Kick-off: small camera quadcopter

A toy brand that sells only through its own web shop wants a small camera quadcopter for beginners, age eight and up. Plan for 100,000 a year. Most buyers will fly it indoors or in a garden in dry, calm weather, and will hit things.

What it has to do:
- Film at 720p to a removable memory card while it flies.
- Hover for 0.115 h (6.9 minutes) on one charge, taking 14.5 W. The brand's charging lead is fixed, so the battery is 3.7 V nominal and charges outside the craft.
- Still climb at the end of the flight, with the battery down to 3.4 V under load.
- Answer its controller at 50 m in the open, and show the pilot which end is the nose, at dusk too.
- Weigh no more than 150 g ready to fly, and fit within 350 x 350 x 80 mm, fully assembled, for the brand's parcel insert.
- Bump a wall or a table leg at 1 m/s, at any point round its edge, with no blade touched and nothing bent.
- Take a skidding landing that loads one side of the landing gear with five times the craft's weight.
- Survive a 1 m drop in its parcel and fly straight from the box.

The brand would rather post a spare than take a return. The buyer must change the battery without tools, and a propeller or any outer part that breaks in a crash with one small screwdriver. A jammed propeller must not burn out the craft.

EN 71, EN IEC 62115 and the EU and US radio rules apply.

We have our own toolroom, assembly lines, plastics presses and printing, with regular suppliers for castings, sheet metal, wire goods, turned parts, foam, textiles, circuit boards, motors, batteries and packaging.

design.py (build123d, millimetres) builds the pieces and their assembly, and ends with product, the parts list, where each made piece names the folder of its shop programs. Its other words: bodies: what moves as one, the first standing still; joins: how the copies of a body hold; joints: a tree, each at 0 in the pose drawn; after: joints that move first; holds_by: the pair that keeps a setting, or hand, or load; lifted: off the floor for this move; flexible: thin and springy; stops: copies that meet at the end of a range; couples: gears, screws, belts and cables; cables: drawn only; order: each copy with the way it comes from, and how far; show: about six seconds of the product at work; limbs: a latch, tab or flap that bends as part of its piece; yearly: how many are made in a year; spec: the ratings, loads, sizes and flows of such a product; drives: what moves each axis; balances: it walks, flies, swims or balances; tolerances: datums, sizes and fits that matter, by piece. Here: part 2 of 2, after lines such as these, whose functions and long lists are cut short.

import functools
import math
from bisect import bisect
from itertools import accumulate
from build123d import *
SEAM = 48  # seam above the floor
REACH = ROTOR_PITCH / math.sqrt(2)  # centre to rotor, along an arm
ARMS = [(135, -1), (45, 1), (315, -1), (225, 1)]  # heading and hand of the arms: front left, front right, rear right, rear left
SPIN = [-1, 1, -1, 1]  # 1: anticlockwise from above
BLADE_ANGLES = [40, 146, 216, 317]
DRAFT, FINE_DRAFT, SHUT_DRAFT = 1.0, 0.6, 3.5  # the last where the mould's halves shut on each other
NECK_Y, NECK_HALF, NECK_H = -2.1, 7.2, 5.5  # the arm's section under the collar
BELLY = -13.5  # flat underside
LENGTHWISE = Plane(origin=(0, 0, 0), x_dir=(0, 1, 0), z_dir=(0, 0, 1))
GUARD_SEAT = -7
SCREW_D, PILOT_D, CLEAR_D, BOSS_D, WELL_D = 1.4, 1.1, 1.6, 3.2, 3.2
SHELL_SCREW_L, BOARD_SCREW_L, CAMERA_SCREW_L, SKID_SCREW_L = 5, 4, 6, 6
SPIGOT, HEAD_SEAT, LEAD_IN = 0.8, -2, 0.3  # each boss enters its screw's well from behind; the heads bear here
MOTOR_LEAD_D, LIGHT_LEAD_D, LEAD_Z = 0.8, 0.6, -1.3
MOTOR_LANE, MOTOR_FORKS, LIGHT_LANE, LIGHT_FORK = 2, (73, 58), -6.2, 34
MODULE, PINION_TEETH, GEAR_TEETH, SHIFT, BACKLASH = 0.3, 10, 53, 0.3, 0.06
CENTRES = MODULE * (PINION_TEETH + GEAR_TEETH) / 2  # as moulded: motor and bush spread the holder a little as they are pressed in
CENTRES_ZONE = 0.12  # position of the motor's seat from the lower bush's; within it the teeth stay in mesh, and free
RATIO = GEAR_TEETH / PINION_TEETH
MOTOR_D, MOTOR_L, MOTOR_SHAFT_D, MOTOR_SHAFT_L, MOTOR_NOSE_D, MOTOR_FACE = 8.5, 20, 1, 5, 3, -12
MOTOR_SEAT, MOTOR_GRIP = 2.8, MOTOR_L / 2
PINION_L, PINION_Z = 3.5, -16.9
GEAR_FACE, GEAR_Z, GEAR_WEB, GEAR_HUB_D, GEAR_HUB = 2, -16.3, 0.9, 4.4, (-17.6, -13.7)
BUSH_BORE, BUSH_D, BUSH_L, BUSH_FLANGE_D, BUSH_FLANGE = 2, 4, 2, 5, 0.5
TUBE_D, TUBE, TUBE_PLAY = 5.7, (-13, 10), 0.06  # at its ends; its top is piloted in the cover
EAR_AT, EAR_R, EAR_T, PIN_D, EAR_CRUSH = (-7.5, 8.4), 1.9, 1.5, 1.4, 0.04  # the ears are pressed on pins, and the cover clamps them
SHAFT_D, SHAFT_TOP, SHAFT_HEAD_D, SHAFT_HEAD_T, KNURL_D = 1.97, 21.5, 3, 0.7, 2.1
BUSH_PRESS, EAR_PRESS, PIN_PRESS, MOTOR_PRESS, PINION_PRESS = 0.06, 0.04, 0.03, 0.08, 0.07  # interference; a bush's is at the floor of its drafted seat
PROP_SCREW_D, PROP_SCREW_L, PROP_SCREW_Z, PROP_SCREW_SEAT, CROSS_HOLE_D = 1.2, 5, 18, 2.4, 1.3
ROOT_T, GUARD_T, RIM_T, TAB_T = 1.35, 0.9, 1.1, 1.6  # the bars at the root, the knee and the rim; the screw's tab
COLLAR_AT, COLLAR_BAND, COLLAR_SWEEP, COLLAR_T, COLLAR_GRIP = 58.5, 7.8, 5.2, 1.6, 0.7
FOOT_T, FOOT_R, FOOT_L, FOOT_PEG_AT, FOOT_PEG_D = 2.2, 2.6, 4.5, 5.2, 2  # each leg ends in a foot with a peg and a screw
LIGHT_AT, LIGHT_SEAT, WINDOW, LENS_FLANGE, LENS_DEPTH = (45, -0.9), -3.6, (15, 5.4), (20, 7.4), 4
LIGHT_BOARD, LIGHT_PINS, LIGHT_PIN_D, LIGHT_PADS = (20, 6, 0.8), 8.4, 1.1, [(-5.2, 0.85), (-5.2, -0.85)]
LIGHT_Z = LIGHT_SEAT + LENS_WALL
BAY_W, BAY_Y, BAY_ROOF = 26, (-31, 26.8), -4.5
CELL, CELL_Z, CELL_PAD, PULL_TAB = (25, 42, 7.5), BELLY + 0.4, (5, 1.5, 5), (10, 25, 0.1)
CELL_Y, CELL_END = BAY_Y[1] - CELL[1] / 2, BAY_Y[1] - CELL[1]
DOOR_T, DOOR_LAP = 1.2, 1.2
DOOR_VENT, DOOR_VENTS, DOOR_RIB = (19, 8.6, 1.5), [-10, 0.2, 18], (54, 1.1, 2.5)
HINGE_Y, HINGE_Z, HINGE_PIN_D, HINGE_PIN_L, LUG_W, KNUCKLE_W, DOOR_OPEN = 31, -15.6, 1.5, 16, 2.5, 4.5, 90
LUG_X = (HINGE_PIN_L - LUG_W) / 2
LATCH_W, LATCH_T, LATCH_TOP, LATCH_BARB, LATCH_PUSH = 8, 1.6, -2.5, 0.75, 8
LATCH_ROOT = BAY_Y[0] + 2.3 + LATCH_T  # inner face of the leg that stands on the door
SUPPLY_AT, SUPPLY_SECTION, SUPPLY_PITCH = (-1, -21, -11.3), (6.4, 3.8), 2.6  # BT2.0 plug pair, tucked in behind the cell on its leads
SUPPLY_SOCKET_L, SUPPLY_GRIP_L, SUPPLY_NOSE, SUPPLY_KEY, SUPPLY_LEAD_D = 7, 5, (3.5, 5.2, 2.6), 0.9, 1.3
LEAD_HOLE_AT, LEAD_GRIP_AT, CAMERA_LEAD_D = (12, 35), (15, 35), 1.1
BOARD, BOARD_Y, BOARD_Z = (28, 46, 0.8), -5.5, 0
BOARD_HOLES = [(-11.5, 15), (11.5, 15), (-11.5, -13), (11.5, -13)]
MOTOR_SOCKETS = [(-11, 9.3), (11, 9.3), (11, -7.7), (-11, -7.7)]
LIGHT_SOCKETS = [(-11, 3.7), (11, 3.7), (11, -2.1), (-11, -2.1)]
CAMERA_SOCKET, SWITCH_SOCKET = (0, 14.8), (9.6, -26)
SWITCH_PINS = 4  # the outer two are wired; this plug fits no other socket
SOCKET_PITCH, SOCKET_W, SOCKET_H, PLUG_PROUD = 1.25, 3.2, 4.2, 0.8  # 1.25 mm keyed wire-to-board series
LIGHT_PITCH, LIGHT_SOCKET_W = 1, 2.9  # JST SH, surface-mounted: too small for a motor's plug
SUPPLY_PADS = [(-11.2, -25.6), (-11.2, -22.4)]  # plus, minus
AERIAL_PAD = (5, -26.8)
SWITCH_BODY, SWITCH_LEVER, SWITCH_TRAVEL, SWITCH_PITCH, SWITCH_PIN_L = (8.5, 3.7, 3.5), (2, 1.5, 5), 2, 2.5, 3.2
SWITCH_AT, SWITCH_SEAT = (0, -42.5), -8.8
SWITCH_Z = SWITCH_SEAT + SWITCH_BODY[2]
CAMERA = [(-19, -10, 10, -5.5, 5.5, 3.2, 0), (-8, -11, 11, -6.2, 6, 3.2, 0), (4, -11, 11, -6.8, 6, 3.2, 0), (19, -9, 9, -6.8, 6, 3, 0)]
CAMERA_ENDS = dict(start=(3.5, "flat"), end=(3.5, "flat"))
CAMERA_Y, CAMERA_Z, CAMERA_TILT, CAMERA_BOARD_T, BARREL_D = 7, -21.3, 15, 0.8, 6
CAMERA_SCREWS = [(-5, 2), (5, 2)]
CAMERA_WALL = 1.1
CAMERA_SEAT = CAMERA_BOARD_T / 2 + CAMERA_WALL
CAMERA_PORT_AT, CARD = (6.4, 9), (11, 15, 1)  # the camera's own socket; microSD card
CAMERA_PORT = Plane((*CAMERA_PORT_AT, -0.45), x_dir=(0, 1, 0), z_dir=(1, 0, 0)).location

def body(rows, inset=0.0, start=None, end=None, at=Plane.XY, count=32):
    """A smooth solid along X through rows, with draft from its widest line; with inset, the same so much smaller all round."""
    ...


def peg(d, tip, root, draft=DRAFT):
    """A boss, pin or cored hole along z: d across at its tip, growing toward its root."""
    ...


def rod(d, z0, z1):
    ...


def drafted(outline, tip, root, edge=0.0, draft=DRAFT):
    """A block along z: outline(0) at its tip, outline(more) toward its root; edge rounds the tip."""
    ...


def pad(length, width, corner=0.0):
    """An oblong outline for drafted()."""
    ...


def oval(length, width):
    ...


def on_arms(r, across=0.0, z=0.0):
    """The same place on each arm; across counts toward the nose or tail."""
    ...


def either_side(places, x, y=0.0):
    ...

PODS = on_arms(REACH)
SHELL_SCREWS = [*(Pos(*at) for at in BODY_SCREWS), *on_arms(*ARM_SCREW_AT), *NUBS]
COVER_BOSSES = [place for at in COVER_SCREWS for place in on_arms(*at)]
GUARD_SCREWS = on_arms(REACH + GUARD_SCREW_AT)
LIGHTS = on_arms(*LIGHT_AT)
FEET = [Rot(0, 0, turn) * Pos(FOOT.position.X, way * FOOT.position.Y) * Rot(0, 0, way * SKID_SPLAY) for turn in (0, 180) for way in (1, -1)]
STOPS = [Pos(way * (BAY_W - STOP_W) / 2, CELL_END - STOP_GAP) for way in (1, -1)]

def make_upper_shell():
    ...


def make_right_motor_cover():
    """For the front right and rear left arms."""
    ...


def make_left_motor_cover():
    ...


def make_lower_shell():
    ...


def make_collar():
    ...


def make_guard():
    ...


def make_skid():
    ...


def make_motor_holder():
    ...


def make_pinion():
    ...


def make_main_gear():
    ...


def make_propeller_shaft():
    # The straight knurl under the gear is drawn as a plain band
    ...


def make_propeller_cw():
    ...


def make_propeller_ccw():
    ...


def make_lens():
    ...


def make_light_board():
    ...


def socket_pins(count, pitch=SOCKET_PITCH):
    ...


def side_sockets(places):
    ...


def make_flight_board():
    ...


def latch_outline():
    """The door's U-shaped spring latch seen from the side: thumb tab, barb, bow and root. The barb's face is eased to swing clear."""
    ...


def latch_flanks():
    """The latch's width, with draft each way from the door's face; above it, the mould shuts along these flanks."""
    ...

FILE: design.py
def make_battery_door():
    axis_gap = BELLY - HINGE_Z
    with BuildPart() as latch:
        with BuildSketch(Plane.YZ):
            Polygon(*latch_outline(), align=None)
        extrude(amount=LATCH_W, both=True)
        add(latch_flanks(), mode=Mode.INTERSECT)
    with BuildPart() as door:
        with BuildSketch(Plane.XY.offset(BELLY)):
            with Locations((0, sum(BAY_Y) / 2)):
                RectangleRounded(BAY_W + 2 * DOOR_LAP, BAY_Y[1] - BAY_Y[0] + 2 * DOOR_LAP, 2)
            with Locations(*[(0, y) for y in DOOR_VENTS]):
                RectangleRounded(*DOOR_VENT, mode=Mode.SUBTRACT)  # they air the cell, above the camera
        extrude(amount=-DOOR_T)
        chamfer(door.faces().sort_by(Axis.Z)[0].outer_wire().edges(), 0.4)
        with Locations((0, BAY_Y[0], BELLY)):
            Box(LATCH_W + 2, 2 * (LATCH_ROOT + 0.2 - BAY_Y[0]), 4, mode=Mode.SUBTRACT)
        add(latch.part)
        with Locations(*either_side([Pos(0, sum(BAY_Y) / 2)], BAY_W / 2 - 1)):  # two ribs carry cell and camera from hinge to latch
            add(drafted(oval(*DOOR_RIB[:2]), BELLY - DOOR_T - DOOR_RIB[2], BELLY - DOOR_T).rotate(Axis.Z, 90))
        for x in (LUG_X - LUG_W / 2 - 0.25 - KNUCKLE_W, -LUG_X + LUG_W / 2 + 0.25):  # knuckles; their heels meet the belly when the door is open
            with BuildSketch(Plane.YZ.offset(x)) as knuckle:
                with Locations((HINGE_Y, HINGE_Z)):
                    Polygon((-4.8, axis_gap - 0.1), (-4.8, axis_gap - DOOR_T), (-2, -1.4), (0.5, -2.8), (axis_gap, -2.8), (axis_gap, axis_gap - 0.1), align=None)
                fillet(knuckle.vertices().group_by(Axis.Y)[-1].sort_by(Axis.X)[-1], axis_gap + 0.2)
                with Locations((HINGE_Y, HINGE_Z)):
                    Circle(HINGE_PIN_D / 2 + 0.1, mode=Mode.SUBTRACT)
            extrude(amount=KNUCKLE_W)
        with Locations(*[(x, y + CAMERA_Y) for x, y in CAMERA_SCREWS]):
            add(peg(BOSS_D, CAMERA_Z + CAMERA_SEAT, BELLY - DOOR_T))
            add(rod(PILOT_D, CAMERA_Z + CAMERA_SEAT, BELLY - DOOR_T - 0.3), mode=Mode.SUBTRACT)
    return door.part


@functools.cache
def camera_form(inset, side):
    with BuildPart() as form:
        add(body(CAMERA, inset, at=LENGTHWISE, count=28, **CAMERA_ENDS))
        split(bisect_by=Plane.XY.offset(-side * inset / 2), keep=Keep.TOP if side > 0 else Keep.BOTTOM)
    return form.part


def camera_ports(side):
    """Openings on the case's seam: for the lens, the plug and, in the top, the microSD card."""
    ports = [Pos(0, CAMERA[-1][0]) * Rot(90, 0, 0) * rod(BARREL_D + 0.8, -2, 3), Pos(CAMERA_PORT_AT[0] + SOCKET_H - 0.3, CAMERA_PORT_AT[1]) * drafted(pad(3.6, 5.9), side * (SOCKET_W / 2 + 0.2), -side)]
    return ports + [Pos(0, CAMERA[0][0]) * drafted(pad(CARD[0] + 0.6, 4), 2, -1)] * (side > 0)


def camera_half(side):
    with BuildPart() as room:
        add(camera_form(CAMERA_WALL, side))
        with Locations(*CAMERA_SCREWS):  # the wells clamp the camera's board between them
            add(peg(WELL_D + 0.1 + 2 * CAMERA_WALL, side * CAMERA_BOARD_T / 2, side * 8), mode=Mode.SUBTRACT)
    with BuildPart() as half:
        add(camera_form(0, side))
        add(room.part, mode=Mode.SUBTRACT)
        with Locations(*CAMERA_SCREWS):
            add(peg(WELL_D + 0.1, side * CAMERA_SEAT, side * 8), mode=Mode.SUBTRACT)
            Hole(CLEAR_D / 2)
        add(camera_ports(side), mode=Mode.SUBTRACT)
    return half.part


def make_camera_top():
    return camera_half(1)


def make_camera_bottom():
    with BuildPart() as bottom:
        add(camera_half(-1))
        with BuildSketch():
            with Locations((0, -9)):
                with GridLocations(8, 2.4, 2, 3):
                    SlotOverall(4.5, 1.2)  # vents
        extrude(amount=-8, mode=Mode.SUBTRACT)
    return bottom.part


# ---- Bought parts
def make_motor_can():
    with BuildPart() as can:
        with Locations((0, 0, -MOTOR_L / 2)):
            Cylinder(MOTOR_D / 2, MOTOR_L)
        fillet(can.edges().group_by(Axis.Z)[-1], 0.4)  # drawn can: rounded at the front, rolled over the plastic cap at the rear
        with Locations((0, 0, 0.2)):
            Cylinder(MOTOR_NOSE_D / 2, 0.6)
        with Locations((0, 0, -MOTOR_L)):
            Cylinder(MOTOR_D / 2 - 0.5, 0.8, mode=Mode.SUBTRACT)  # the rear cap lies 0.4 inside the rim
        with PolarLocations(MOTOR_D * 0.3, 3, 90):
            Hole(0.35, 0.6)  # vent dimples
        with Locations((0, 0, 0.5)):
            Hole(MOTOR_SHAFT_D / 2 + 0.03, MOTOR_L - 1.5)
    return can.part


def make_motor_shaft():
    with BuildPart() as shaft:
        with Locations((0, 0, MOTOR_SHAFT_L)):
            Cylinder(MOTOR_SHAFT_D / 2, MOTOR_SHAFT_L + MOTOR_L - 3, align=(Align.CENTER, Align.CENTER, Align.MAX))
        chamfer(shaft.edges().group_by(Axis.Z)[-1], 0.1)
    return shaft.part


def make_bush():
    with BuildPart() as bush:
        add(rod(BUSH_D, -BUSH_L, 0))
        chamfer(bush.edges().group_by(Axis.Z)[0], 0.2)
        add(rod(BUSH_FLANGE_D, 0, BUSH_FLANGE))
        Hole(BUSH_BORE / 2)
        chamfer(bush.edges().filter_by(GeomType.CIRCLE).filter_by(lambda e: e.radius < BUSH_BORE * 0.6), 0.15)
    return bush.part


def make_screw(d, length):
    with BuildPart() as screw:
        with BuildSketch(Plane.XZ) as profile:
            Polygon((0, -length), (0.1 * d, -length), (d / 2, 0.8 * d - length), (d / 2, 0), (0.95 * d, 0), (0.95 * d, 0.8 * d), (0, 0.8 * d), align=None)
            fillet(profile.vertices().group_by(Axis.Y)[-1].sort_by(Axis.X)[-1], 0.4 * d)
        revolve(axis=Axis.Z)
        with Locations((0, 0, 0.8 * d)):
            Box(d, 0.22 * d, 0.9 * d, mode=Mode.SUBTRACT)
            Box(0.22 * d, d, 0.9 * d, mode=Mode.SUBTRACT)
    return screw.part


def make_hinge_pin():
    with BuildPart() as pin:
        add(rod(HINGE_PIN_D, 0, HINGE_PIN_L))
        chamfer(pin.edges().filter_by(GeomType.CIRCLE), 0.2)
        with BuildSketch(Plane.XY.offset(HINGE_PIN_L - 0.2)):
            with PolarLocations(HINGE_PIN_D / 2 - 0.12, 12):
                Circle(0.15)  # straight knurl that bites into one lug
        extrude(amount=0.4 - LUG_W)
    return pin.part


def make_cell():
    with BuildPart() as cell:
        Box(*CELL, align=(Align.CENTER, Align.CENTER, Align.MIN))
        fillet(cell.edges().filter_by(Axis.Y), 2.2)
        fillet(cell.faces().filter_by(Axis.Y).edges(), 0.8)
    return cell.part


def make_cell_pad():
    with BuildPart() as foam:
        Box(*CELL_PAD, align=(Align.CENTER, Align.MIN, Align.CENTER))
    return foam.part


def make_pull_tab():
    """Tape stuck under the cell's rear end, with its tail folded back."""
    width, tail, thick = PULL_TAB
    with BuildPart() as tab:
        with BuildSketch(Plane.YZ):
            Polygon((0, 0), (0, -3 * thick), (tail, -3 * thick), (tail, -2 * thick), (thick, -2 * thick), (thick, -thick), (tail / 2, -thick), (tail / 2, 0), align=None)
        extrude(amount=width / 2, both=True)
    return tab.part


def supply_nose(play):
    """The BT2.0 plug's nose along +x: two corners are cut off, so that it enters the socket's shroud one way only."""
    length, width, height = SUPPLY_NOSE
    with BuildPart() as nose:
        Box(length + play, width + play, height + play, align=(Align.MIN, Align.CENTER, Align.CENTER))
        chamfer(nose.edges().filter_by(Axis.X).group_by(Axis.Z)[-1], SUPPLY_KEY)
    return nose.part


def make_supply_socket():
    with BuildPart() as socket:
        Box(SUPPLY_SOCKET_L, *SUPPLY_SECTION, align=(Align.MIN, Align.CENTER, Align.CENTER))
        chamfer(socket.edges().filter_by(Axis.X).group_by(Axis.Z)[-1], SUPPLY_KEY)
        add(supply_nose(0.1), mode=Mode.SUBTRACT)
        with Locations(*[(SUPPLY_NOSE[0] / 2 + 0.5, way * SUPPLY_PITCH / 2) for way in (1, -1)]):
            Cylinder(0.5, SUPPLY_NOSE[0], rotation=(0, 90, 0))
    return socket.part


def make_cell_plug():
    with BuildPart() as plug:
        Box(SUPPLY_GRIP_L, *SUPPLY_SECTION, align=(Align.MAX, Align.CENTER, Align.CENTER))
        chamfer(plug.edges().filter_by(Axis.X).group_by(Axis.Z)[-1], SUPPLY_KEY)
        with Locations(*[(-SUPPLY_GRIP_L / 2, 0, way * SUPPLY_SECTION[1] / 2) for way in (1, -1)]):
            Box(1.6, SUPPLY_SECTION[0], 0.8, mode=Mode.SUBTRACT)  # finger grooves
        add(supply_nose(0))
        with Locations(*[(SUPPLY_NOSE[0] / 2 + 0.2, way * SUPPLY_PITCH / 2) for way in (1, -1)]):
            Cylinder(0.5 - PIN_PRESS / 2, SUPPLY_NOSE[0], rotation=(0, 90, 0), mode=Mode.SUBTRACT)
    return plug.part


def make_socket(count, pitch=SOCKET_PITCH, width=SOCKET_W, through=True):
    length = (count - 1) * pitch + 3
    with BuildPart() as socket:
        with Locations((0, 0.45)):
            Box(length, width, SOCKET_H, align=(Align.CENTER, Align.CENTER, Align.MIN))
        with Locations((0, 0.45, SOCKET_H)):
            Box(length - 1, width - 1, 6, mode=Mode.SUBTRACT)
        with Locations((0, 0.45 + width / 2, SOCKET_H)):
            Box(1, 2, 6, mode=Mode.SUBTRACT)  # keyway
        with Locations(*socket_pins(count, pitch)):
            if through:
                add(rod(0.4, -2, 0))
            else:
                Box(0.2, 1.7, 0.2, align=(Align.CENTER, Align.MAX, Align.MIN))  # solder tails
    return socket.part


def make_plug(count, pitch=SOCKET_PITCH, width=SOCKET_W):
    length = (count - 1) * pitch + 3
    with BuildPart() as plug:
        with Locations((0, 0.45, SOCKET_H)):
            Box(length - 1 + PIN_PRESS, width - 1 + PIN_PRESS, 3, align=(Align.CENTER, Align.CENTER, Align.MAX))
            Box(length, width - 0.6, PLUG_PROUD, align=(Align.CENTER, Align.CENTER, Align.MIN))
            with Locations((0, width / 2 - 0.5)):
                Box(0.9, 0.8, 2.8, align=(Align.CENTER, Align.CENTER, Align.MAX))  # key
    return plug.part


def make_switch_body():
    length, width, height = SWITCH_BODY
    with BuildPart() as switch:
        with Locations((0, 0, height / 2)):
            Box(length - 0.4, width - 0.4, height)  # base
            with Locations((0, 0, 0.4)):
                Box(length, width, height - 0.8)  # steel frame folded round it
            with Locations((0, 0, height / 2)):
                Box(SWITCH_LEVER[0] + SWITCH_TRAVEL + 0.2, SWITCH_LEVER[1] + 0.2, 2, mode=Mode.SUBTRACT)
        with Locations(*[(k * SWITCH_PITCH, 0) for k in (-1, 0, 1)]):
            Box(0.6, 0.4, SWITCH_PIN_L, align=(Align.CENTER, Align.CENTER, Align.MAX))
    return switch.part


def make_switch_lever():
    with BuildPart() as lever:
        with Locations((-SWITCH_TRAVEL / 2, 0, SWITCH_BODY[2] - 0.95)):
            Box(*SWITCH_LEVER[:2], SWITCH_LEVER[2] + 0.95, align=(Align.CENTER, Align.CENTER, Align.MIN))
    return lever.part


def make_camera_module():
    socket = make_socket(3)
    with BuildPart() as module:
        with BuildSketch():
            with Locations((0, -2)):
                RectangleRounded(16.5, 29, 2.5)
            with Locations(*CAMERA_SCREWS):
                Circle(CLEAR_D / 2, mode=Mode.SUBTRACT)
            with Locations((CAMERA_PORT_AT[0] + 3, CAMERA_PORT_AT[1])):
                Rectangle(5, 5, mode=Mode.SUBTRACT)
        extrude(amount=CAMERA_BOARD_T / 2, both=True)
        add(CAMERA_PORT * socket)
        with Locations((0, -10, CAMERA_BOARD_T / 2)):
            Box(CARD[0] + 2, 12, 1.5, align=(Align.CENTER, Align.CENTER, Align.MIN))  # card holder
        with Locations((0, CAMERA[0][0] - 0.5 + CARD[1] / 2, CAMERA_BOARD_T / 2 + 0.75)):
            Box(*CARD)
        with Locations((0, -8, -CAMERA_BOARD_T / 2)):
            Cone(3, 4.5, 1.2, align=(Align.CENTER, Align.CENTER, Align.MAX))  # processor under epoxy
        with Locations(Pos(0, CAMERA[-1][0] - 0.5) * Rot(-90 - CAMERA_TILT, 0, 0)):
            with Locations((0, 0, -5)):
                Box(7, 6.2, 4)  # imager and lens holder
            add(rod(BARREL_D, -4, 1.5))
            add(peg(2, 0.8, 1.5, 55), mode=Mode.SUBTRACT)
    return module.part


UP, FLIP = Pos(0, 0, SEAM), Rot(180, 0, 0)
ROTORS = [UP * Pos(pod.position) * Rot(0, 0, angle) for pod, angle in zip(PODS, BLADE_ANGLES)]
MOTORS = [UP * pod * Pos(-CENTRES, 0, MOTOR_FACE) * FLIP for pod in PODS]
ON_BOARD = UP * Pos(0, 0, BOARD_Z + BOARD[2])
SWITCHED_ON = Pos(SWITCH_TRAVEL, 0)
CAMERA_PLACE = UP * Pos(0, CAMERA_Y, CAMERA_Z)
SUPPLY_PLACE = UP * Pos(*SUPPLY_AT)
SWITCH_PLACE = UP * Pos(*SWITCH_AT, SWITCH_Z) * FLIP

if __name__ == "__main__":
    propeller_cw, propeller_ccw, guard, collar, skid = make_propeller_cw(), make_propeller_ccw(), make_guard(), make_collar(), make_skid()
    holder, can, motor_shaft, pinion, gear, shaft, bush = make_motor_holder(), make_motor_can(), make_motor_shaft(), make_pinion(), make_main_gear(), make_propeller_shaft(), make_bush()
    left_cover, right_cover, cell_pad, skid_screw = make_left_motor_cover(), make_right_motor_cover(), make_cell_pad(), make_screw(SCREW_D, SKID_SCREW_L)
    lens, light_board, socket, plug = make_lens(), make_light_board(), make_socket(2), make_plug(2)
    light_socket, light_plug = make_socket(2, LIGHT_PITCH, LIGHT_SOCKET_W, through=False), make_plug(2, LIGHT_PITCH, LIGHT_SOCKET_W)
    shell_screw, board_screw, camera_screw, prop_screw = (make_screw(*size) for size in [(SCREW_D, SHELL_SCREW_L), (SCREW_D, BOARD_SCREW_L), (SCREW_D, CAMERA_SCREW_L), (PROP_SCREW_D, PROP_SCREW_L)])
    assembly = Compound(children=[
        UP * make_lower_shell(),  # Lower shell-1
        UP * make_upper_shell(),  # Upper shell-1
        *[UP * arm * left_cover for arm in on_arms(0)[::2]],  # Left motor cover
        *[UP * arm * right_cover for arm in on_arms(0)[1::2]],  # Right motor cover
        *[UP * place * collar for place in on_arms(COLLAR_AT, NECK_Y)],  # Collar
        *[UP * pod * guard for pod in PODS],  # Guard
        *[UP * Rot(0, 0, turn) * skid for turn in (0, 180)],  # Skid
        ROTORS[0] * propeller_cw,  # Red propeller CW-1
        ROTORS[1] * propeller_ccw,  # Red propeller CCW-1
        ROTORS[2] * propeller_cw,  # Black propeller CW-1
        ROTORS[3] * propeller_ccw,  # Black propeller CCW-1
        *[rotor * Rot(0, 0, 90 + 90 * spin) * shaft for rotor, spin in zip(ROTORS, SPIN)],  # Propeller shaft
        *[rotor * Pos(0, -spin * PROP_SCREW_SEAT, PROP_SCREW_Z) * Rot(90 * spin, 0, 0) * prop_screw for rotor, spin in zip(ROTORS, SPIN)],  # Propeller screw
        *[UP * pod * Rot(0, 0, 180 + 180 / GEAR_TEETH) * gear for pod in PODS],  # Main gear
        *[UP * pod * holder for pod in PODS],  # Motor holder
        *[UP * pod * Pos(0, 0, TUBE[1]) * bush for pod in PODS],  # Upper bush
        *[UP * pod * Pos(0, 0, TUBE[0]) * FLIP * bush for pod in PODS],  # Lower bush
        *[motor * can for motor in MOTORS[::2]],  # Motor can CW
        *[motor * motor_shaft for motor in MOTORS[::2]],  # Motor shaft CW
        *[motor * can for motor in MOTORS[1::2]],  # Motor can CCW
        *[motor * motor_shaft for motor in MOTORS[1::2]],  # Motor shaft CCW
        *[UP * pod * Pos(-CENTRES, 0, PINION_Z) * pinion for pod in PODS],  # Pinion
        *[UP * light * Pos(0, 0, LIGHT_SEAT) * lens for light in LIGHTS],  # Lens
        *[UP * light * Pos(0, 0, LIGHT_Z + LIGHT_BOARD[2]) * FLIP * light_board for light in LIGHTS[:2]],  # Red light board
        *[UP * light * Pos(0, 0, LIGHT_Z + LIGHT_BOARD[2]) * FLIP * light_board for light in LIGHTS[2:]],  # Green light board
        UP * Pos(0, 0, BOARD_Z) * make_flight_board(),  # Flight board-1
        *[ON_BOARD * place * socket for place in side_sockets(MOTOR_SOCKETS)],  # Motor socket
        *[ON_BOARD * place * plug for place in side_sockets(MOTOR_SOCKETS)],  # Motor plug
        *[ON_BOARD * place * light_socket for place in side_sockets(LIGHT_SOCKETS)],  # Light socket
        *[ON_BOARD * place * light_plug for place in side_sockets(LIGHT_SOCKETS)],  # Light plug
        ON_BOARD * Pos(*CAMERA_SOCKET) * make_socket(3),  # Camera socket-1
        *[place * make_plug(3) for place in (ON_BOARD * Pos(*CAMERA_SOCKET), CAMERA_PLACE * CAMERA_PORT)],  # Camera plug
        ON_BOARD * Pos(*SWITCH_SOCKET) * make_socket(SWITCH_PINS),  # Switch socket-1
        ON_BOARD * Pos(*SWITCH_SOCKET) * make_plug(SWITCH_PINS),  # Switch plug-1
        SWITCH_PLACE * make_switch_body(),  # Switch body-1
        SWITCH_PLACE * SWITCHED_ON * make_switch_lever(),  # Switch lever-1
        SUPPLY_PLACE * make_supply_socket(),  # Supply socket-1
        SUPPLY_PLACE * make_cell_plug(),  # Cell plug-1
        UP * Pos(0, CELL_Y, CELL_Z) * make_cell(),  # Cell-1
        UP * Pos(0, CELL_END + 1, CELL_Z) * make_pull_tab(),  # Pull tab-1
        *[UP * stop * Pos(0, 0, CELL_Z + CELL[2] / 2) * Rot(-FINE_DRAFT, 0, 0) * Pos(0, -0.02) * cell_pad for stop in STOPS],  # Cell pad
        UP * make_battery_door(),  # Battery door-1
        UP * Pos(-HINGE_PIN_L / 2, HINGE_Y, HINGE_Z) * Rot(0, 90, 0) * make_hinge_pin(),  # Hinge pin-1
        CAMERA_PLACE * make_camera_top(),  # Camera top-1
        CAMERA_PLACE * make_camera_bottom(),  # Camera bottom-1
        CAMERA_PLACE * make_camera_module(),  # Camera module-1
        *[CAMERA_PLACE * Pos(*at, -CAMERA_SEAT) * FLIP * camera_screw for at in CAMERA_SCREWS],  # Camera screw
        *[UP * place * Pos(0, 0, HEAD_SEAT) * FLIP * shell_screw for place in SHELL_SCREWS],  # Shell screw
        *[UP * place * Pos(0, 0, -HEAD_SEAT) * shell_screw for place in COVER_BOSSES],  # Cover screw
        *[UP * place * Pos(0, 0, GUARD_SEAT - TAB_T) * FLIP * shell_screw for place in GUARD_SCREWS],  # Guard screw
        *[UP * foot * Pos(0, 0, BELLY - FOOT_T) * FLIP * skid_screw for foot in FEET],  # Skid screw
        *[ON_BOARD * Pos(*at) * board_screw for at in BOARD_HOLES],  # Board screw
    ])


def at(place, x=0.0, y=0.0, z=0.0):
    return [round(v, 2) for v in (place * Pos(x, y, z)).position]


def way(place, point, direction, on="frame"):
    """A point on a lead's way, and the lead's direction there."""
    return [on, at(place, *point), at(Location((0, 0, 0), place.orientation), *Vector(direction).normalized())]


def lead(d, colour, points, plug=None):
    """A lead through points; with plug, it then arches down into that place on the flight board."""
    if plug:
        end = (plug * Pos(0, 0.45, SOCKET_H + PLUG_PROUD)).position
        toward = (end - Vector(*points[-1][1][:2], end.Z)).normalized()
        points = [*points, way(Pos(), end - toward * 3.3 * d + Vector(0, 0, 3.3 * d), toward), way(Pos(), end, BELOW)]
    return {"d": d, "finish": f"{colour} plastic", "through": points}


def socket_places(place, count=2, pitch=SOCKET_PITCH):
    """The first and the last pin of a socket on the flight board."""
    return [ON_BOARD * place * Pos(*pin) for pin in socket_pins(count, pitch)[::count - 1]]


def arm_leads(k):
    """Two leads from the motor and two from the light, inside arm k."""
    (heading, hand), inboard, top = ARMS[k], (-1, 0, 0), MOTOR_FACE + MOTOR_L - 0.4
    arm, motor_at, leads = UP * Rot(0, 0, heading), REACH - CENTRES, []
    along = lambda points: [way(arm, (r, hand * v, z), (a, hand * b, c)) for (r, v, z), (a, b, c) in points]
    # Each motor's plus lead, red or white, goes to pin 2 (VBAT), and its minus lead, blue or black, to pin 1 (the MOSFET's drain)
    wires = zip(("blue", "red") if SPIN[k] < 0 else ("black", "white"), socket_places(side_sockets(MOTOR_SOCKETS)[k]))
    for side, (colour, pin) in zip((-1, 1), sorted(wires, key=lambda wire: hand * (arm.inverse() * wire[1]).position.Y)):
        start, down, lane = side * MOTOR_D / 5, NECK_Y + side * 0.5, MOTOR_LANE + side * (MOTOR_LEAD_D - 0.05) / 2
        points = [((motor_at, start, top), ABOVE), ((motor_at - 2.7, (start + down) / 2, top + 2.8), (-5.4, down - start, 0)), ((motor_at - 5.4, down, top), BELOW),
                  ((motor_at - 5.4, down, 3.6), BELOW), ((motor_at - 10, down + 1.4, LEAD_Z + 0.3), (-1, 0.7, -0.2)), *[((r, lane, LEAD_Z), inboard) for r in MOTOR_FORKS],
                  ((LIGHT_AT[0] - 3, lane, LEAD_Z + 0.2), inboard), ((30, lane + 0.2, 3), (-1, 0, 0.4))]
        leads.append(lead(MOTOR_LEAD_D, colour, along(points), pin))
    # Each light's plus lead, red, goes to pin 2 (VSW), as a motor's does
    for colour, (x, y), pin in zip(("red", "black"), LIGHT_PADS, socket_places(side_sockets(LIGHT_SOCKETS)[k], 2, LIGHT_PITCH)[::-1]):
        side = -hand * math.copysign(1, y)
        r, v, lane = LIGHT_AT[0] + x, LIGHT_AT[1] + side * abs(y), LIGHT_LANE - side * (LIGHT_LEAD_D - 0.05) / 2
        points = [((r, v, LIGHT_Z + LIGHT_BOARD[2]), ABOVE), ((r - 0.4 + 0.4 * side, v - 2.3 - 0.1 * side, 1 + 0.5 * side), (-0.3, -1, 0)), ((r - 2.6, lane + 0.2, 0.4 * side), (-1, -0.3, -0.5)),
                  ((LIGHT_FORK, lane, LEAD_Z), inboard), ((25, lane + 0.6, 3.6 + 0.5 * side), (-1, 0.1, 0.6))]
        leads.append(lead(LIGHT_LEAD_D, colour, along(points), pin))
    return leads


def supply_leads():
    """Looped behind the cell: they let the plug pair be drawn 20 mm out of the bay, where fingers part it."""
    leads, (x, y, z), left, right, bend = [], SUPPLY_AT, (-1, 0, 0), (1, 0, 0), 3 * SUPPLY_LEAD_D + 0.1
    for colour, (pad_x, pad_y), side in zip(("red", "black"), SUPPLY_PADS, (-1, 1)):
        pin, turn, high = y + side * SUPPLY_PITCH / 2, x + SUPPLY_SOCKET_L + 1.5, z + 2 * bend - 0.5
        points = [((x + SUPPLY_SOCKET_L, pin, z), right), ((turn, pin, z), right), ((turn + bend, (pin + pad_y) / 2, (z + high) / 2), (0, pad_y - pin, high - z)), ((turn, pad_y, high), left),
                  ((0, (pad_y + y) / 2 - 0.6, high - 0.3), left), ((pad_x + bend, pad_y, BOARD_Z - bend), left), ((pad_x, pad_y, BOARD_Z), ABOVE)]
        leads.append(lead(SUPPLY_LEAD_D, colour, [way(UP, *point) for point in points]))
        lane, tab, turn = y + 1.1 + side * 0.7, 4.6 - side * 1.2, x - SUPPLY_GRIP_L - 1.5
        points = [((x - SUPPLY_GRIP_L, pin, z), left), ((turn, pin, z), left), ((turn - bend, (pin + lane) / 2, (z + high) / 2), (0, lane - pin, high - z)), ((turn, lane, high + 0.2), right),
                  ((tab - bend - 0.5, lane, high - 1.4), (1, 0, -0.3)), ((tab, CELL_END, CELL_Z + CELL[2] - 2), (0, 1, 0))]
        leads.append(lead(SUPPLY_LEAD_D, colour, [way(UP, *point) for point in points]))
    return leads


def switch_leads():
    """From the switch's middle pin and the one on its ON side."""
    return [lead(LIGHT_LEAD_D, colour, [way(SWITCH_PLACE, (k * SWITCH_PITCH, 0, -SWITCH_PIN_L), BELOW), way(UP, (1 + k * 1.5, SWITCH_AT[1] + 4, 4), (0.1, 1, 0.7)), way(UP, (3 + k * 1.5, -32, 7), (0.6, 1, 0.2))], pin)
            for k, (colour, pin) in enumerate(zip(("red", "yellow"), socket_places(Pos(*SWITCH_SOCKET), SWITCH_PINS)))]


def camera_lead():
    """Plugged at both ends, with a loop for the door's swing."""
    return lead(CAMERA_LEAD_D, "black", [way(CAMERA_PLACE * CAMERA_PORT, (0, 0.45, SOCKET_H + PLUG_PROUD), ABOVE, "door"), way(CAMERA_PLACE, (18.5, CAMERA_PORT_AT[1] + 7, -2), (0, 1, -0.2), "door"),
                                         way(UP, (*LEAD_GRIP_AT, BELLY - 2), ABOVE), way(UP, (*LEAD_GRIP_AT, BELLY + 4), ABOVE), way(UP, (6, 28, 5), (-0.5, -0.7, 0.6))], ON_BOARD * Pos(*CAMERA_SOCKET))


def aerial():
    x, y = AERIAL_PAD
    return lead(0.6, "grey", [way(ON_BOARD, (x, y, 0), ABOVE), way(ON_BOARD, (x - 4, y + 7, 10), (-0.3, 1, 0.2)), way(ON_BOARD, (x - 7, y + 24, 11), (0, 1, 0))])


def each(name, numbers=range(1, 5)):
    return [f"{name}-{k}" for k in numbers]


def moulded(folder, material, finish):
    return {"folder": folder, "material": material, "finish": finish}


def screw(d, length):
    return {"bought": f"TAPPING {d}x{length}"}


def held(point, band):
    """The round face at point, held to its size within band either way."""
    return {"at": point, "size": [-band, band]}


NAMES = ["front left", "front right", "rear right", "rear left"]
PROPELLERS = ["Red propeller CW-1", "Red propeller CCW-1", "Black propeller CW-1", "Black propeller CCW-1"]
LIGHT_BOARDS = each("Red light board", (1, 2)) + each("Green light board", (1, 2))
CANS, MOTOR_SHAFTS = ([f"Motor {part} {sense}-{k}" for k in (1, 2) for sense in ("CW", "CCW")] for part in ("can", "shaft"))
COVERS = [f"{side} motor cover-{k}" for k in (1, 2) for side in ("Left", "Right")]
# The sense is seen from the shaft's end. The shafts point down and the gears reverse them, so that CW motors drive CW propellers.
MOTOR_KINDS = {sense: f"coreless motor {MOTOR_D} x {MOTOR_L}, shaft 1, 3.7 V, 46000 rpm, 2.2 A, {sense}, {leads}" for sense, leads in (("CW", "leads red (plus) and blue"), ("CCW", "leads white (plus) and black"))}
BUSH = {"bought": "flanged sintered bush 2 x 4 x 2.5, flange 5 x 0.5", "material": "sintered bronze", "finish": "bronze", "grams": 0.18}
SOCKET = {"bought": "keyed board socket 1.25 mm, 2 pins, 2.5 A", "material": "PA6", "finish": "white plastic", "grams": 0.07}
PLUG = {"bought": "keyed plug 1.25 mm, 2 pins, 2.5 A", "material": "PA6", "finish": "white plastic", "grams": 0.04}
SWITCH = "slide switch SPDT, 8.5 x 3.7, 2 mm travel, lever 5"
BLACK, RED, ABOVE, BELOW = "black plastic", "#e0100e plastic", [0, 0, 1], [0, 0, -1]
BOARD_SOCKETS = [*each("Motor socket"), *each("Light socket"), "Camera socket-1", "Switch socket-1"]
DOOR_SET = ["Battery door-1", "Camera top-1", "Camera module-1", "Camera bottom-1", *each("Camera screw", (1, 2))]

product = {
    "name": "Toy camera quadcopter",
    "yearly": 100000,
    "balances": True,
    "pieces": {
        "Lower shell": moulded("lower_shell", "ABS", BLACK),
        "Upper shell": moulded("upper_shell", "ABS", BLACK),
        "Left motor cover": moulded("left_motor_cover", "ABS", BLACK),
        "Right motor cover": moulded("right_motor_cover", "ABS", BLACK),
        "Collar": {**moulded("collar", "ABS", RED), "flexible": True},
        "Guard": moulded("guard", "PP", BLACK),
        "Skid": moulded("skid", "PP", BLACK),
        "Red propeller CW": moulded("propeller_cw", "PP", RED),
        "Red propeller CCW": moulded("propeller_ccw", "PP", RED),
        "Black propeller CW": moulded("propeller_cw", "PP", BLACK),
        "Black propeller CCW": moulded("propeller_ccw", "PP", BLACK),

        "Propeller shaft": {"folder": "propeller_shaft", "material": "stainless steel 420", "finish": "steel"},
        "Main gear": moulded("main_gear", "acetal (POM)", "white plastic"),
        "Pinion": moulded("pinion", "PA6", "white plastic"),
        "Motor holder": moulded("motor_holder", "PA6-GF30", BLACK),
        "Lens": moulded("lens", "PC", "clear"),
        "Battery door": moulded("battery_door", "ABS", BLACK),
        "Camera top": moulded("camera_top", "ABS", BLACK),
        "Camera bottom": moulded("camera_bottom", "ABS", BLACK),
        "Flight board": {"folder": "flight_board", "material": "FR4", "finish": "green"},
        "Red light board": {"folder": "red_light_board", "material": "FR4", "finish": "white"},
        "Green light board": {"folder": "green_light_board", "material": "FR4", "finish": "white"},
        **{f"Motor can {sense}": {"bought": motor, "material": "steel, nickel plated", "finish": "nickel", "grams": 5.47} for sense, motor in MOTOR_KINDS.items()},
        **{f"Motor shaft {sense}": {"bought": motor, "material": "stainless steel", "finish": "steel", "grams": 0.18} for sense, motor in MOTOR_KINDS.items()},
        "Upper bush": BUSH,
        "Lower bush": BUSH,
        "Cell": {"bought": "lithium polymer pouch cell 752540, 3.7 V, 500 mAh, 20C, with 12 A protection board and thermistor", "material": "foil pouch, lithium polymer", "finish": "silver foil", "grams": 14.5},
        "Cell pad": {"bought": "self-adhesive EVA foam pad 5 x 5 x 1.5", "material": "foam", "finish": "black foam", "grams": 0.01},
        "Pull tab": {"bought": "self-adhesive pull tab, PET tape 10 x 0.1", "material": "PET", "finish": RED, "flexible": True, "grams": 0.05},
        "Cell plug": {"bought": "keyed battery plug BT2.0, 9 A, on the cell's leads", "material": "PA6", "finish": "white plastic", "grams": 0.25},
        "Supply socket": {"bought": "shrouded battery socket BT2.0, 9 A, on 22 AWG leads", "material": "PA6", "finish": "white plastic", "grams": 0.25},
        "Motor socket": SOCKET,
        "Motor plug": PLUG,
        "Light socket": {**SOCKET, "bought": "keyed board socket JST SH 1.0 mm, 2 pins, 1 A, surface-mounted", "grams": 0.06},
        "Light plug": {**PLUG, "bought": "keyed plug JST SH 1.0 mm, 2 pins, 1 A", "grams": 0.03},
        "Switch socket": {**SOCKET, "bought": f"keyed board socket 1.25 mm, {SWITCH_PINS} pins, 2 A", "grams": 0.11},
        "Switch plug": {**PLUG, "bought": f"keyed plug 1.25 mm, {SWITCH_PINS} pins, 2 A", "grams": 0.06},
        "Camera socket": {**SOCKET, "bought": "keyed board socket 1.25 mm, 3 pins, 2 A", "grams": 0.09},
        "Camera plug": {**PLUG, "bought": "keyed plug 1.25 mm, 3 pins, 2 A", "grams": 0.05},
        "Switch body": {"bought": SWITCH, "material": "zinc steel", "finish": "zinc steel", "grams": 0.24},
        "Switch lever": {"bought": SWITCH, "material": "pom", "finish": BLACK, "grams": 0.04},
        "Camera module": {"bought": "camera module 720p with lens, socket and microSD card, 3.7 V 0.5 W", "material": "FR4", "finish": "#1c2a22 plastic", "grams": 2.2},
        "Hinge pin": {"bought": f"knurled hinge pin {HINGE_PIN_D} x {HINGE_PIN_L}", "material": "steel, nickel plated", "finish": "nickel", "grams": 0.22},
        "Shell screw": screw(SCREW_D, SHELL_SCREW_L),
        "Cover screw": screw(SCREW_D, SHELL_SCREW_L),
        "Guard screw": screw(SCREW_D, SHELL_SCREW_L),
        "Skid screw": screw(SCREW_D, SKID_SCREW_L),
        "Board screw": screw(SCREW_D, BOARD_SCREW_L),
        "Camera screw": screw(SCREW_D, CAMERA_SCREW_L),
        "Propeller screw": screw(PROP_SCREW_D, PROP_SCREW_L),
    },
    "bodies": {
        "frame": ["Lower shell-1"],
        **{f"{name} rotor": [PROPELLERS[k - 1], f"Propeller shaft-{k}", f"Propeller screw-{k}", f"Main gear-{k}"] for k, name in enumerate(NAMES, 1)},
        **{f"{name} motor": [MOTOR_SHAFTS[k - 1], f"Pinion-{k}"] for k, name in enumerate(NAMES, 1)},
        "door": [*DOOR_SET, "Camera plug-2"],
        "switch": ["Switch lever-1"],
    },
    "joins": [
        *[[a, b, "press"] for k in range(1, 5) for a, b in [
            *[(copy, f"Motor holder-{k}") for copy in (f"Upper bush-{k}", f"Lower bush-{k}", CANS[k - 1], "Lower shell-1")],
            (f"Pinion-{k}", MOTOR_SHAFTS[k - 1]), (f"Main gear-{k}", f"Propeller shaft-{k}")]],
        *[[copy, "Flight board-1", "solder"] for copy in BOARD_SOCKETS],
        *[[collar, "Lower shell-1", "snap"] for collar in each("Collar")],
        ["Hinge pin-1", "Lower shell-1", "press"],
        *[[foam, "Lower shell-1", "glue"] for foam in each("Cell pad", (1, 2))],  # the cell squeezes them by a quarter
        ["Pull tab-1", "Cell-1", "glue"],
        *[[f"{kind} plug-{k}", f"{kind} socket-{k}", "press"] for kind in ("Motor", "Light") for k in range(1, 5)],
        *[[f"{kind} plug-1", f"{kind} socket-1", "press"] for kind in ("Camera", "Switch")],
        ["Camera plug-2", "Camera module-1", "press"],
        ["Cell plug-1", "Supply socket-1", "press"],
    ],
    "tolerances": {  # the drive's press fits: the moulds' core pins are sized at first article
        "Pinion": {"features": [held([0, 0, PINION_L / 2], 0.03)]},
        "Main gear": {"features": [held([0, 0, GEAR_Z], 0.035)]},
        "Propeller shaft": {"features": [held([KNURL_D / 2, 0, GEAR_Z], 0.025)]},
        "Motor holder": {"datums": [[EAR_AT[0], EAR_AT[1] + PIN_D, 0], [(BUSH_D - BUSH_PRESS) / 2, 0, TUBE[0] + BUSH_L / 2], [*EAR_AT, -EAR_T / 2]],  # the ears' top, the lower bush's seat, an ear's hole
                         "features": [{**held([-CENTRES, 0, MOTOR_FACE + MOTOR_SEAT / 2], 0.045), "position": CENTRES_ZONE},
                                      *(held([0, 0, end + way * BUSH_L / 2], 0.035) for end, way in zip(TUBE, (1, -1)))]},
    },
    "joints": [
        *[{"name": f"{name} rotor", "type": "hinge", "on": "frame", "moves": f"{name} rotor", "at": at(rotor), "axis": [0, 0, spin]} for name, rotor, spin in zip(NAMES, ROTORS, SPIN)],
        *[{"name": f"{name} motor", "type": "hinge", "on": "frame", "moves": f"{name} motor", "at": at(motor), "axis": [0, 0, spin]} for name, motor, spin in zip(NAMES, MOTORS, SPIN)],
        {"name": "door", "type": "hinge", "on": "frame", "moves": "door", "at": at(UP, 0, HINGE_Y, HINGE_Z), "axis": [1, 0, 0], "range": [0, DOOR_OPEN],
         "after": {"latch": LATCH_PUSH}, "holds_by": ["Battery door-1", "Lower shell-1"], "lifted": True},
        {"name": "switch", "type": "slide", "on": "frame", "moves": "switch", "at": at(UP, *SWITCH_AT, SWITCH_SEAT), "axis": [1, 0, 0], "range": [-SWITCH_TRAVEL, 0]},
    ],
    "limbs": [{"name": "latch", "of": "Battery door-1", "box": [[-LATCH_W / 2 - 0.5, BAY_Y[0] - 1, BELLY - 3], [LATCH_W / 2 + 0.5, LATCH_ROOT - 0.6, LATCH_TOP + 0.5]],
               "at": at(UP, 0, LATCH_ROOT - 0.6, LATCH_TOP - 0.7), "axis": [1, 0, 0], "range": [0, LATCH_PUSH]}],
    "stops": [{"joint": "door", "at": end, "between": ["Battery door-1", "Lower shell-1"]} for end in (0, DOOR_OPEN)]
    + [{"joint": "switch", "at": end, "between": ["Switch lever-1", "Switch body-1"]} for end in (-SWITCH_TRAVEL, 0)],
    "couples": [{"follows": f"{name} motor", "drive": f"{name} rotor", "ratio": -RATIO, "between": [f"Pinion-{k}", f"Main gear-{k}"]} for k, name in enumerate(NAMES, 1)],
    # Motors: 0.75 mN m per A, 0.6 ohm, 0.12 A unloaded; through 5.3 : 1 at 90 %. The board limits each to 2.1 A, which gives 7 mN m.
    # A hover takes 3.8 mN m at 4,420 rpm and 2.6 V. With 0.08 ohm in cell and supply and 0.06 in each branch, full throttle lifts
    # 205 g on a full cell (5,650 rpm, 1.6 times the weight), 169 g at 3.7 V and 148 g at 3.4 V.
    "drives": [{"joint": f"{name} rotor", "by": [can, shaft], "rated": 0.007, "peak": 0.007, "speed": 34000, "brake": False} for name, can, shaft in zip(NAMES, CANS, MOTOR_SHAFTS)],
    # VBAT: the cell, 3.7 V, 3.9 A in a hover, 7.8 A at full throttle and 8.7 A with all motors at their limit, through the BT2.0 pair (9 A) and
    #   two 22 AWG leads to J1, the 10 A fuse F1 and the main MOSFET Q6. The cell bears 10 A.
    # Motors 1 to 4: VBAT, 1.2 A each in a hover, 1.9 A at full throttle, switched low by Q1 to Q4 (5 A) with flywheel diodes; two leads each to J2 to J5 (2.5 A).
    #   The processor reads a shunt under each MOSFET through the amplifiers U5 to U8 (1 V per A) and holds the current to 2.1 A; a motor that stays at the limit for half a second is blocked, and all four stop.
    # VSW: the cell behind F1, the 0.5 A fuse F2 and the slide switch, 0.26 A. It feeds the lights (J6 to J9, 20 mA each, switched by Q5), the camera (J10, three cores) and the regulator.
    # 3.0 V: regulator U4, 40 mA, for the processor U1, the gyro and accelerometer U2, the radio U3 with its wire aerial, and the amplifiers.
    # Each kind of lead has a plug of its own: motors 1.25 mm with two pins, camera three, switch four; lights 1.0 mm.
    # Stop: the slide switch under the tail (J12, two leads in a four-pin plug) breaks VSW; Q6 then opens too, and cuts the motors off the cell. There are no brakes, encoders or fans.
    "cables": [*(cable for k in range(4) for cable in arm_leads(k)), *supply_leads(), *switch_leads(), camera_lead(), aerial()],
    "order": [  # leads are laid and plugged as their parts go in; they have no steps of their own
        *[step for k in range(1, 5) for step in (
            {"group": f"motor {k}", "steps": [{"put": [CANS[k - 1], MOTOR_SHAFTS[k - 1]]}, {"put": [f"Pinion-{k}"], "from": BELOW, "travel": 8}]},
            {"group": f"drive {k}", "steps": [{"put": [f"Motor holder-{k}"]}, {"put": [f"Upper bush-{k}"], "from": ABOVE, "travel": 6}, {"put": [f"Lower bush-{k}"], "from": BELOW, "travel": 6},
                                              {"put": [f"@motor {k}"], "from": ABOVE, "travel": 32}]},
            {"group": f"spindle {k}", "steps": [{"put": [f"Propeller shaft-{k}"]}, {"put": [f"Main gear-{k}"], "from": ABOVE, "travel": 42}]})],
        # The supply socket's leads are soldered to the board on the bench; the socket drops through the bay's roof as the board goes in
        {"group": "board", "steps": [{"put": ["Flight board-1"]}, {"put": BOARD_SOCKETS, "from": ABOVE, "travel": 8}, {"put": ["Supply socket-1"], "from": BELOW, "travel": 8}]},
        {"group": "cell", "steps": [{"put": ["Cell-1"]}, {"put": ["Pull tab-1"], "from": BELOW, "travel": 5}]},
        {"group": "door", "steps": [{"put": ["Battery door-1"]}, *[{"put": [copy], "from": BELOW, "travel": 20} for copy in DOOR_SET[1:4]], {"put": DOOR_SET[4:], "from": BELOW, "travel": 20}]},
        {"put": ["Lower shell-1"]},
        {"put": each("Lens"), "from": ABOVE, "travel": 15},
        {"put": LIGHT_BOARDS, "from": ABOVE, "travel": 15},
        {"put": ["Switch body-1", "Switch lever-1"], "from": ABOVE, "travel": 20},
        {"put": ["@board"], "from": ABOVE, "travel": 20},
        {"put": each("Board screw"), "from": ABOVE, "travel": 15},
        *[{"put": [f"@drive {k}"], "from": ABOVE, "travel": 25} for k in range(1, 5)],
        {"put": [*each("Motor plug"), *each("Light plug"), "Camera plug-1", "Switch plug-1"], "from": ABOVE, "travel": 12},
        {"put": ["Upper shell-1"], "from": ABOVE, "travel": 25},
        {"put": COVERS, "from": ABOVE, "travel": 25},
        {"put": each("Cover screw", range(1, 9)), "from": ABOVE, "travel": 20},
        {"put": each("Shell screw", range(1, 13)), "from": BELOW, "travel": 25},
        *[step for k, (rotor, spin) in enumerate(zip(ROTORS, SPIN), 1) for step in (  # each spindle is held up until its propeller is screwed on
            {"put": [f"@spindle {k}"], "from": BELOW, "travel": 45},
            {"put": [PROPELLERS[k - 1]], "from": ABOVE, "travel": 20},
            {"put": [f"Propeller screw-{k}"], "from": at(Location((0, 0, 0), rotor.orientation), 0, -spin), "travel": 25})],
        {"put": each("Guard"), "from": BELOW, "travel": 45},
        {"put": each("Guard screw"), "from": BELOW, "travel": 20},
        {"put": each("Collar"), "from": ABOVE, "travel": 30},
        {"put": ["Skid-1", "Skid-2"], "from": BELOW, "travel": 15},
        {"put": each("Skid screw"), "from": BELOW, "travel": 20},
        {"put": each("Cell pad", (1, 2)), "path": [[0, 3, 0], [0, 0, -15]]},
        {"put": ["@cell"], "from": BELOW, "travel": 20},
        {"put": ["Cell plug-1"], "path": [[-4, 0, 0], [0, 0, -20]]},
        {"put": ["@door"], "path": [[0, LATCH_BARB + 0.1, 0], [0, 0, -25]]},
        {"put": ["Hinge pin-1", "Camera plug-2"], "from": [1, 0, 0], "travel": 20},
    ],
    "show": [
        {"light": True, "seconds": 0.5},
        {"move": {f"{name} rotor": 720 for name in NAMES}, "seconds": 1.5},  # spin up
        {"move": {f"{name} rotor": 3240 for name in NAMES}, "seconds": 2, "steady": True},  # hover
        {"move": {f"{name} rotor": 5760 + 360 * spin for name, spin in zip(NAMES, SPIN)}, "seconds": 2, "steady": True},  # yaw: one diagonal runs faster
    ],
    "spec": {"size": [310, 310, None], "grams": 110, "volts": 3.7, "watts": 14.5, "run_hours": 0.115},
}
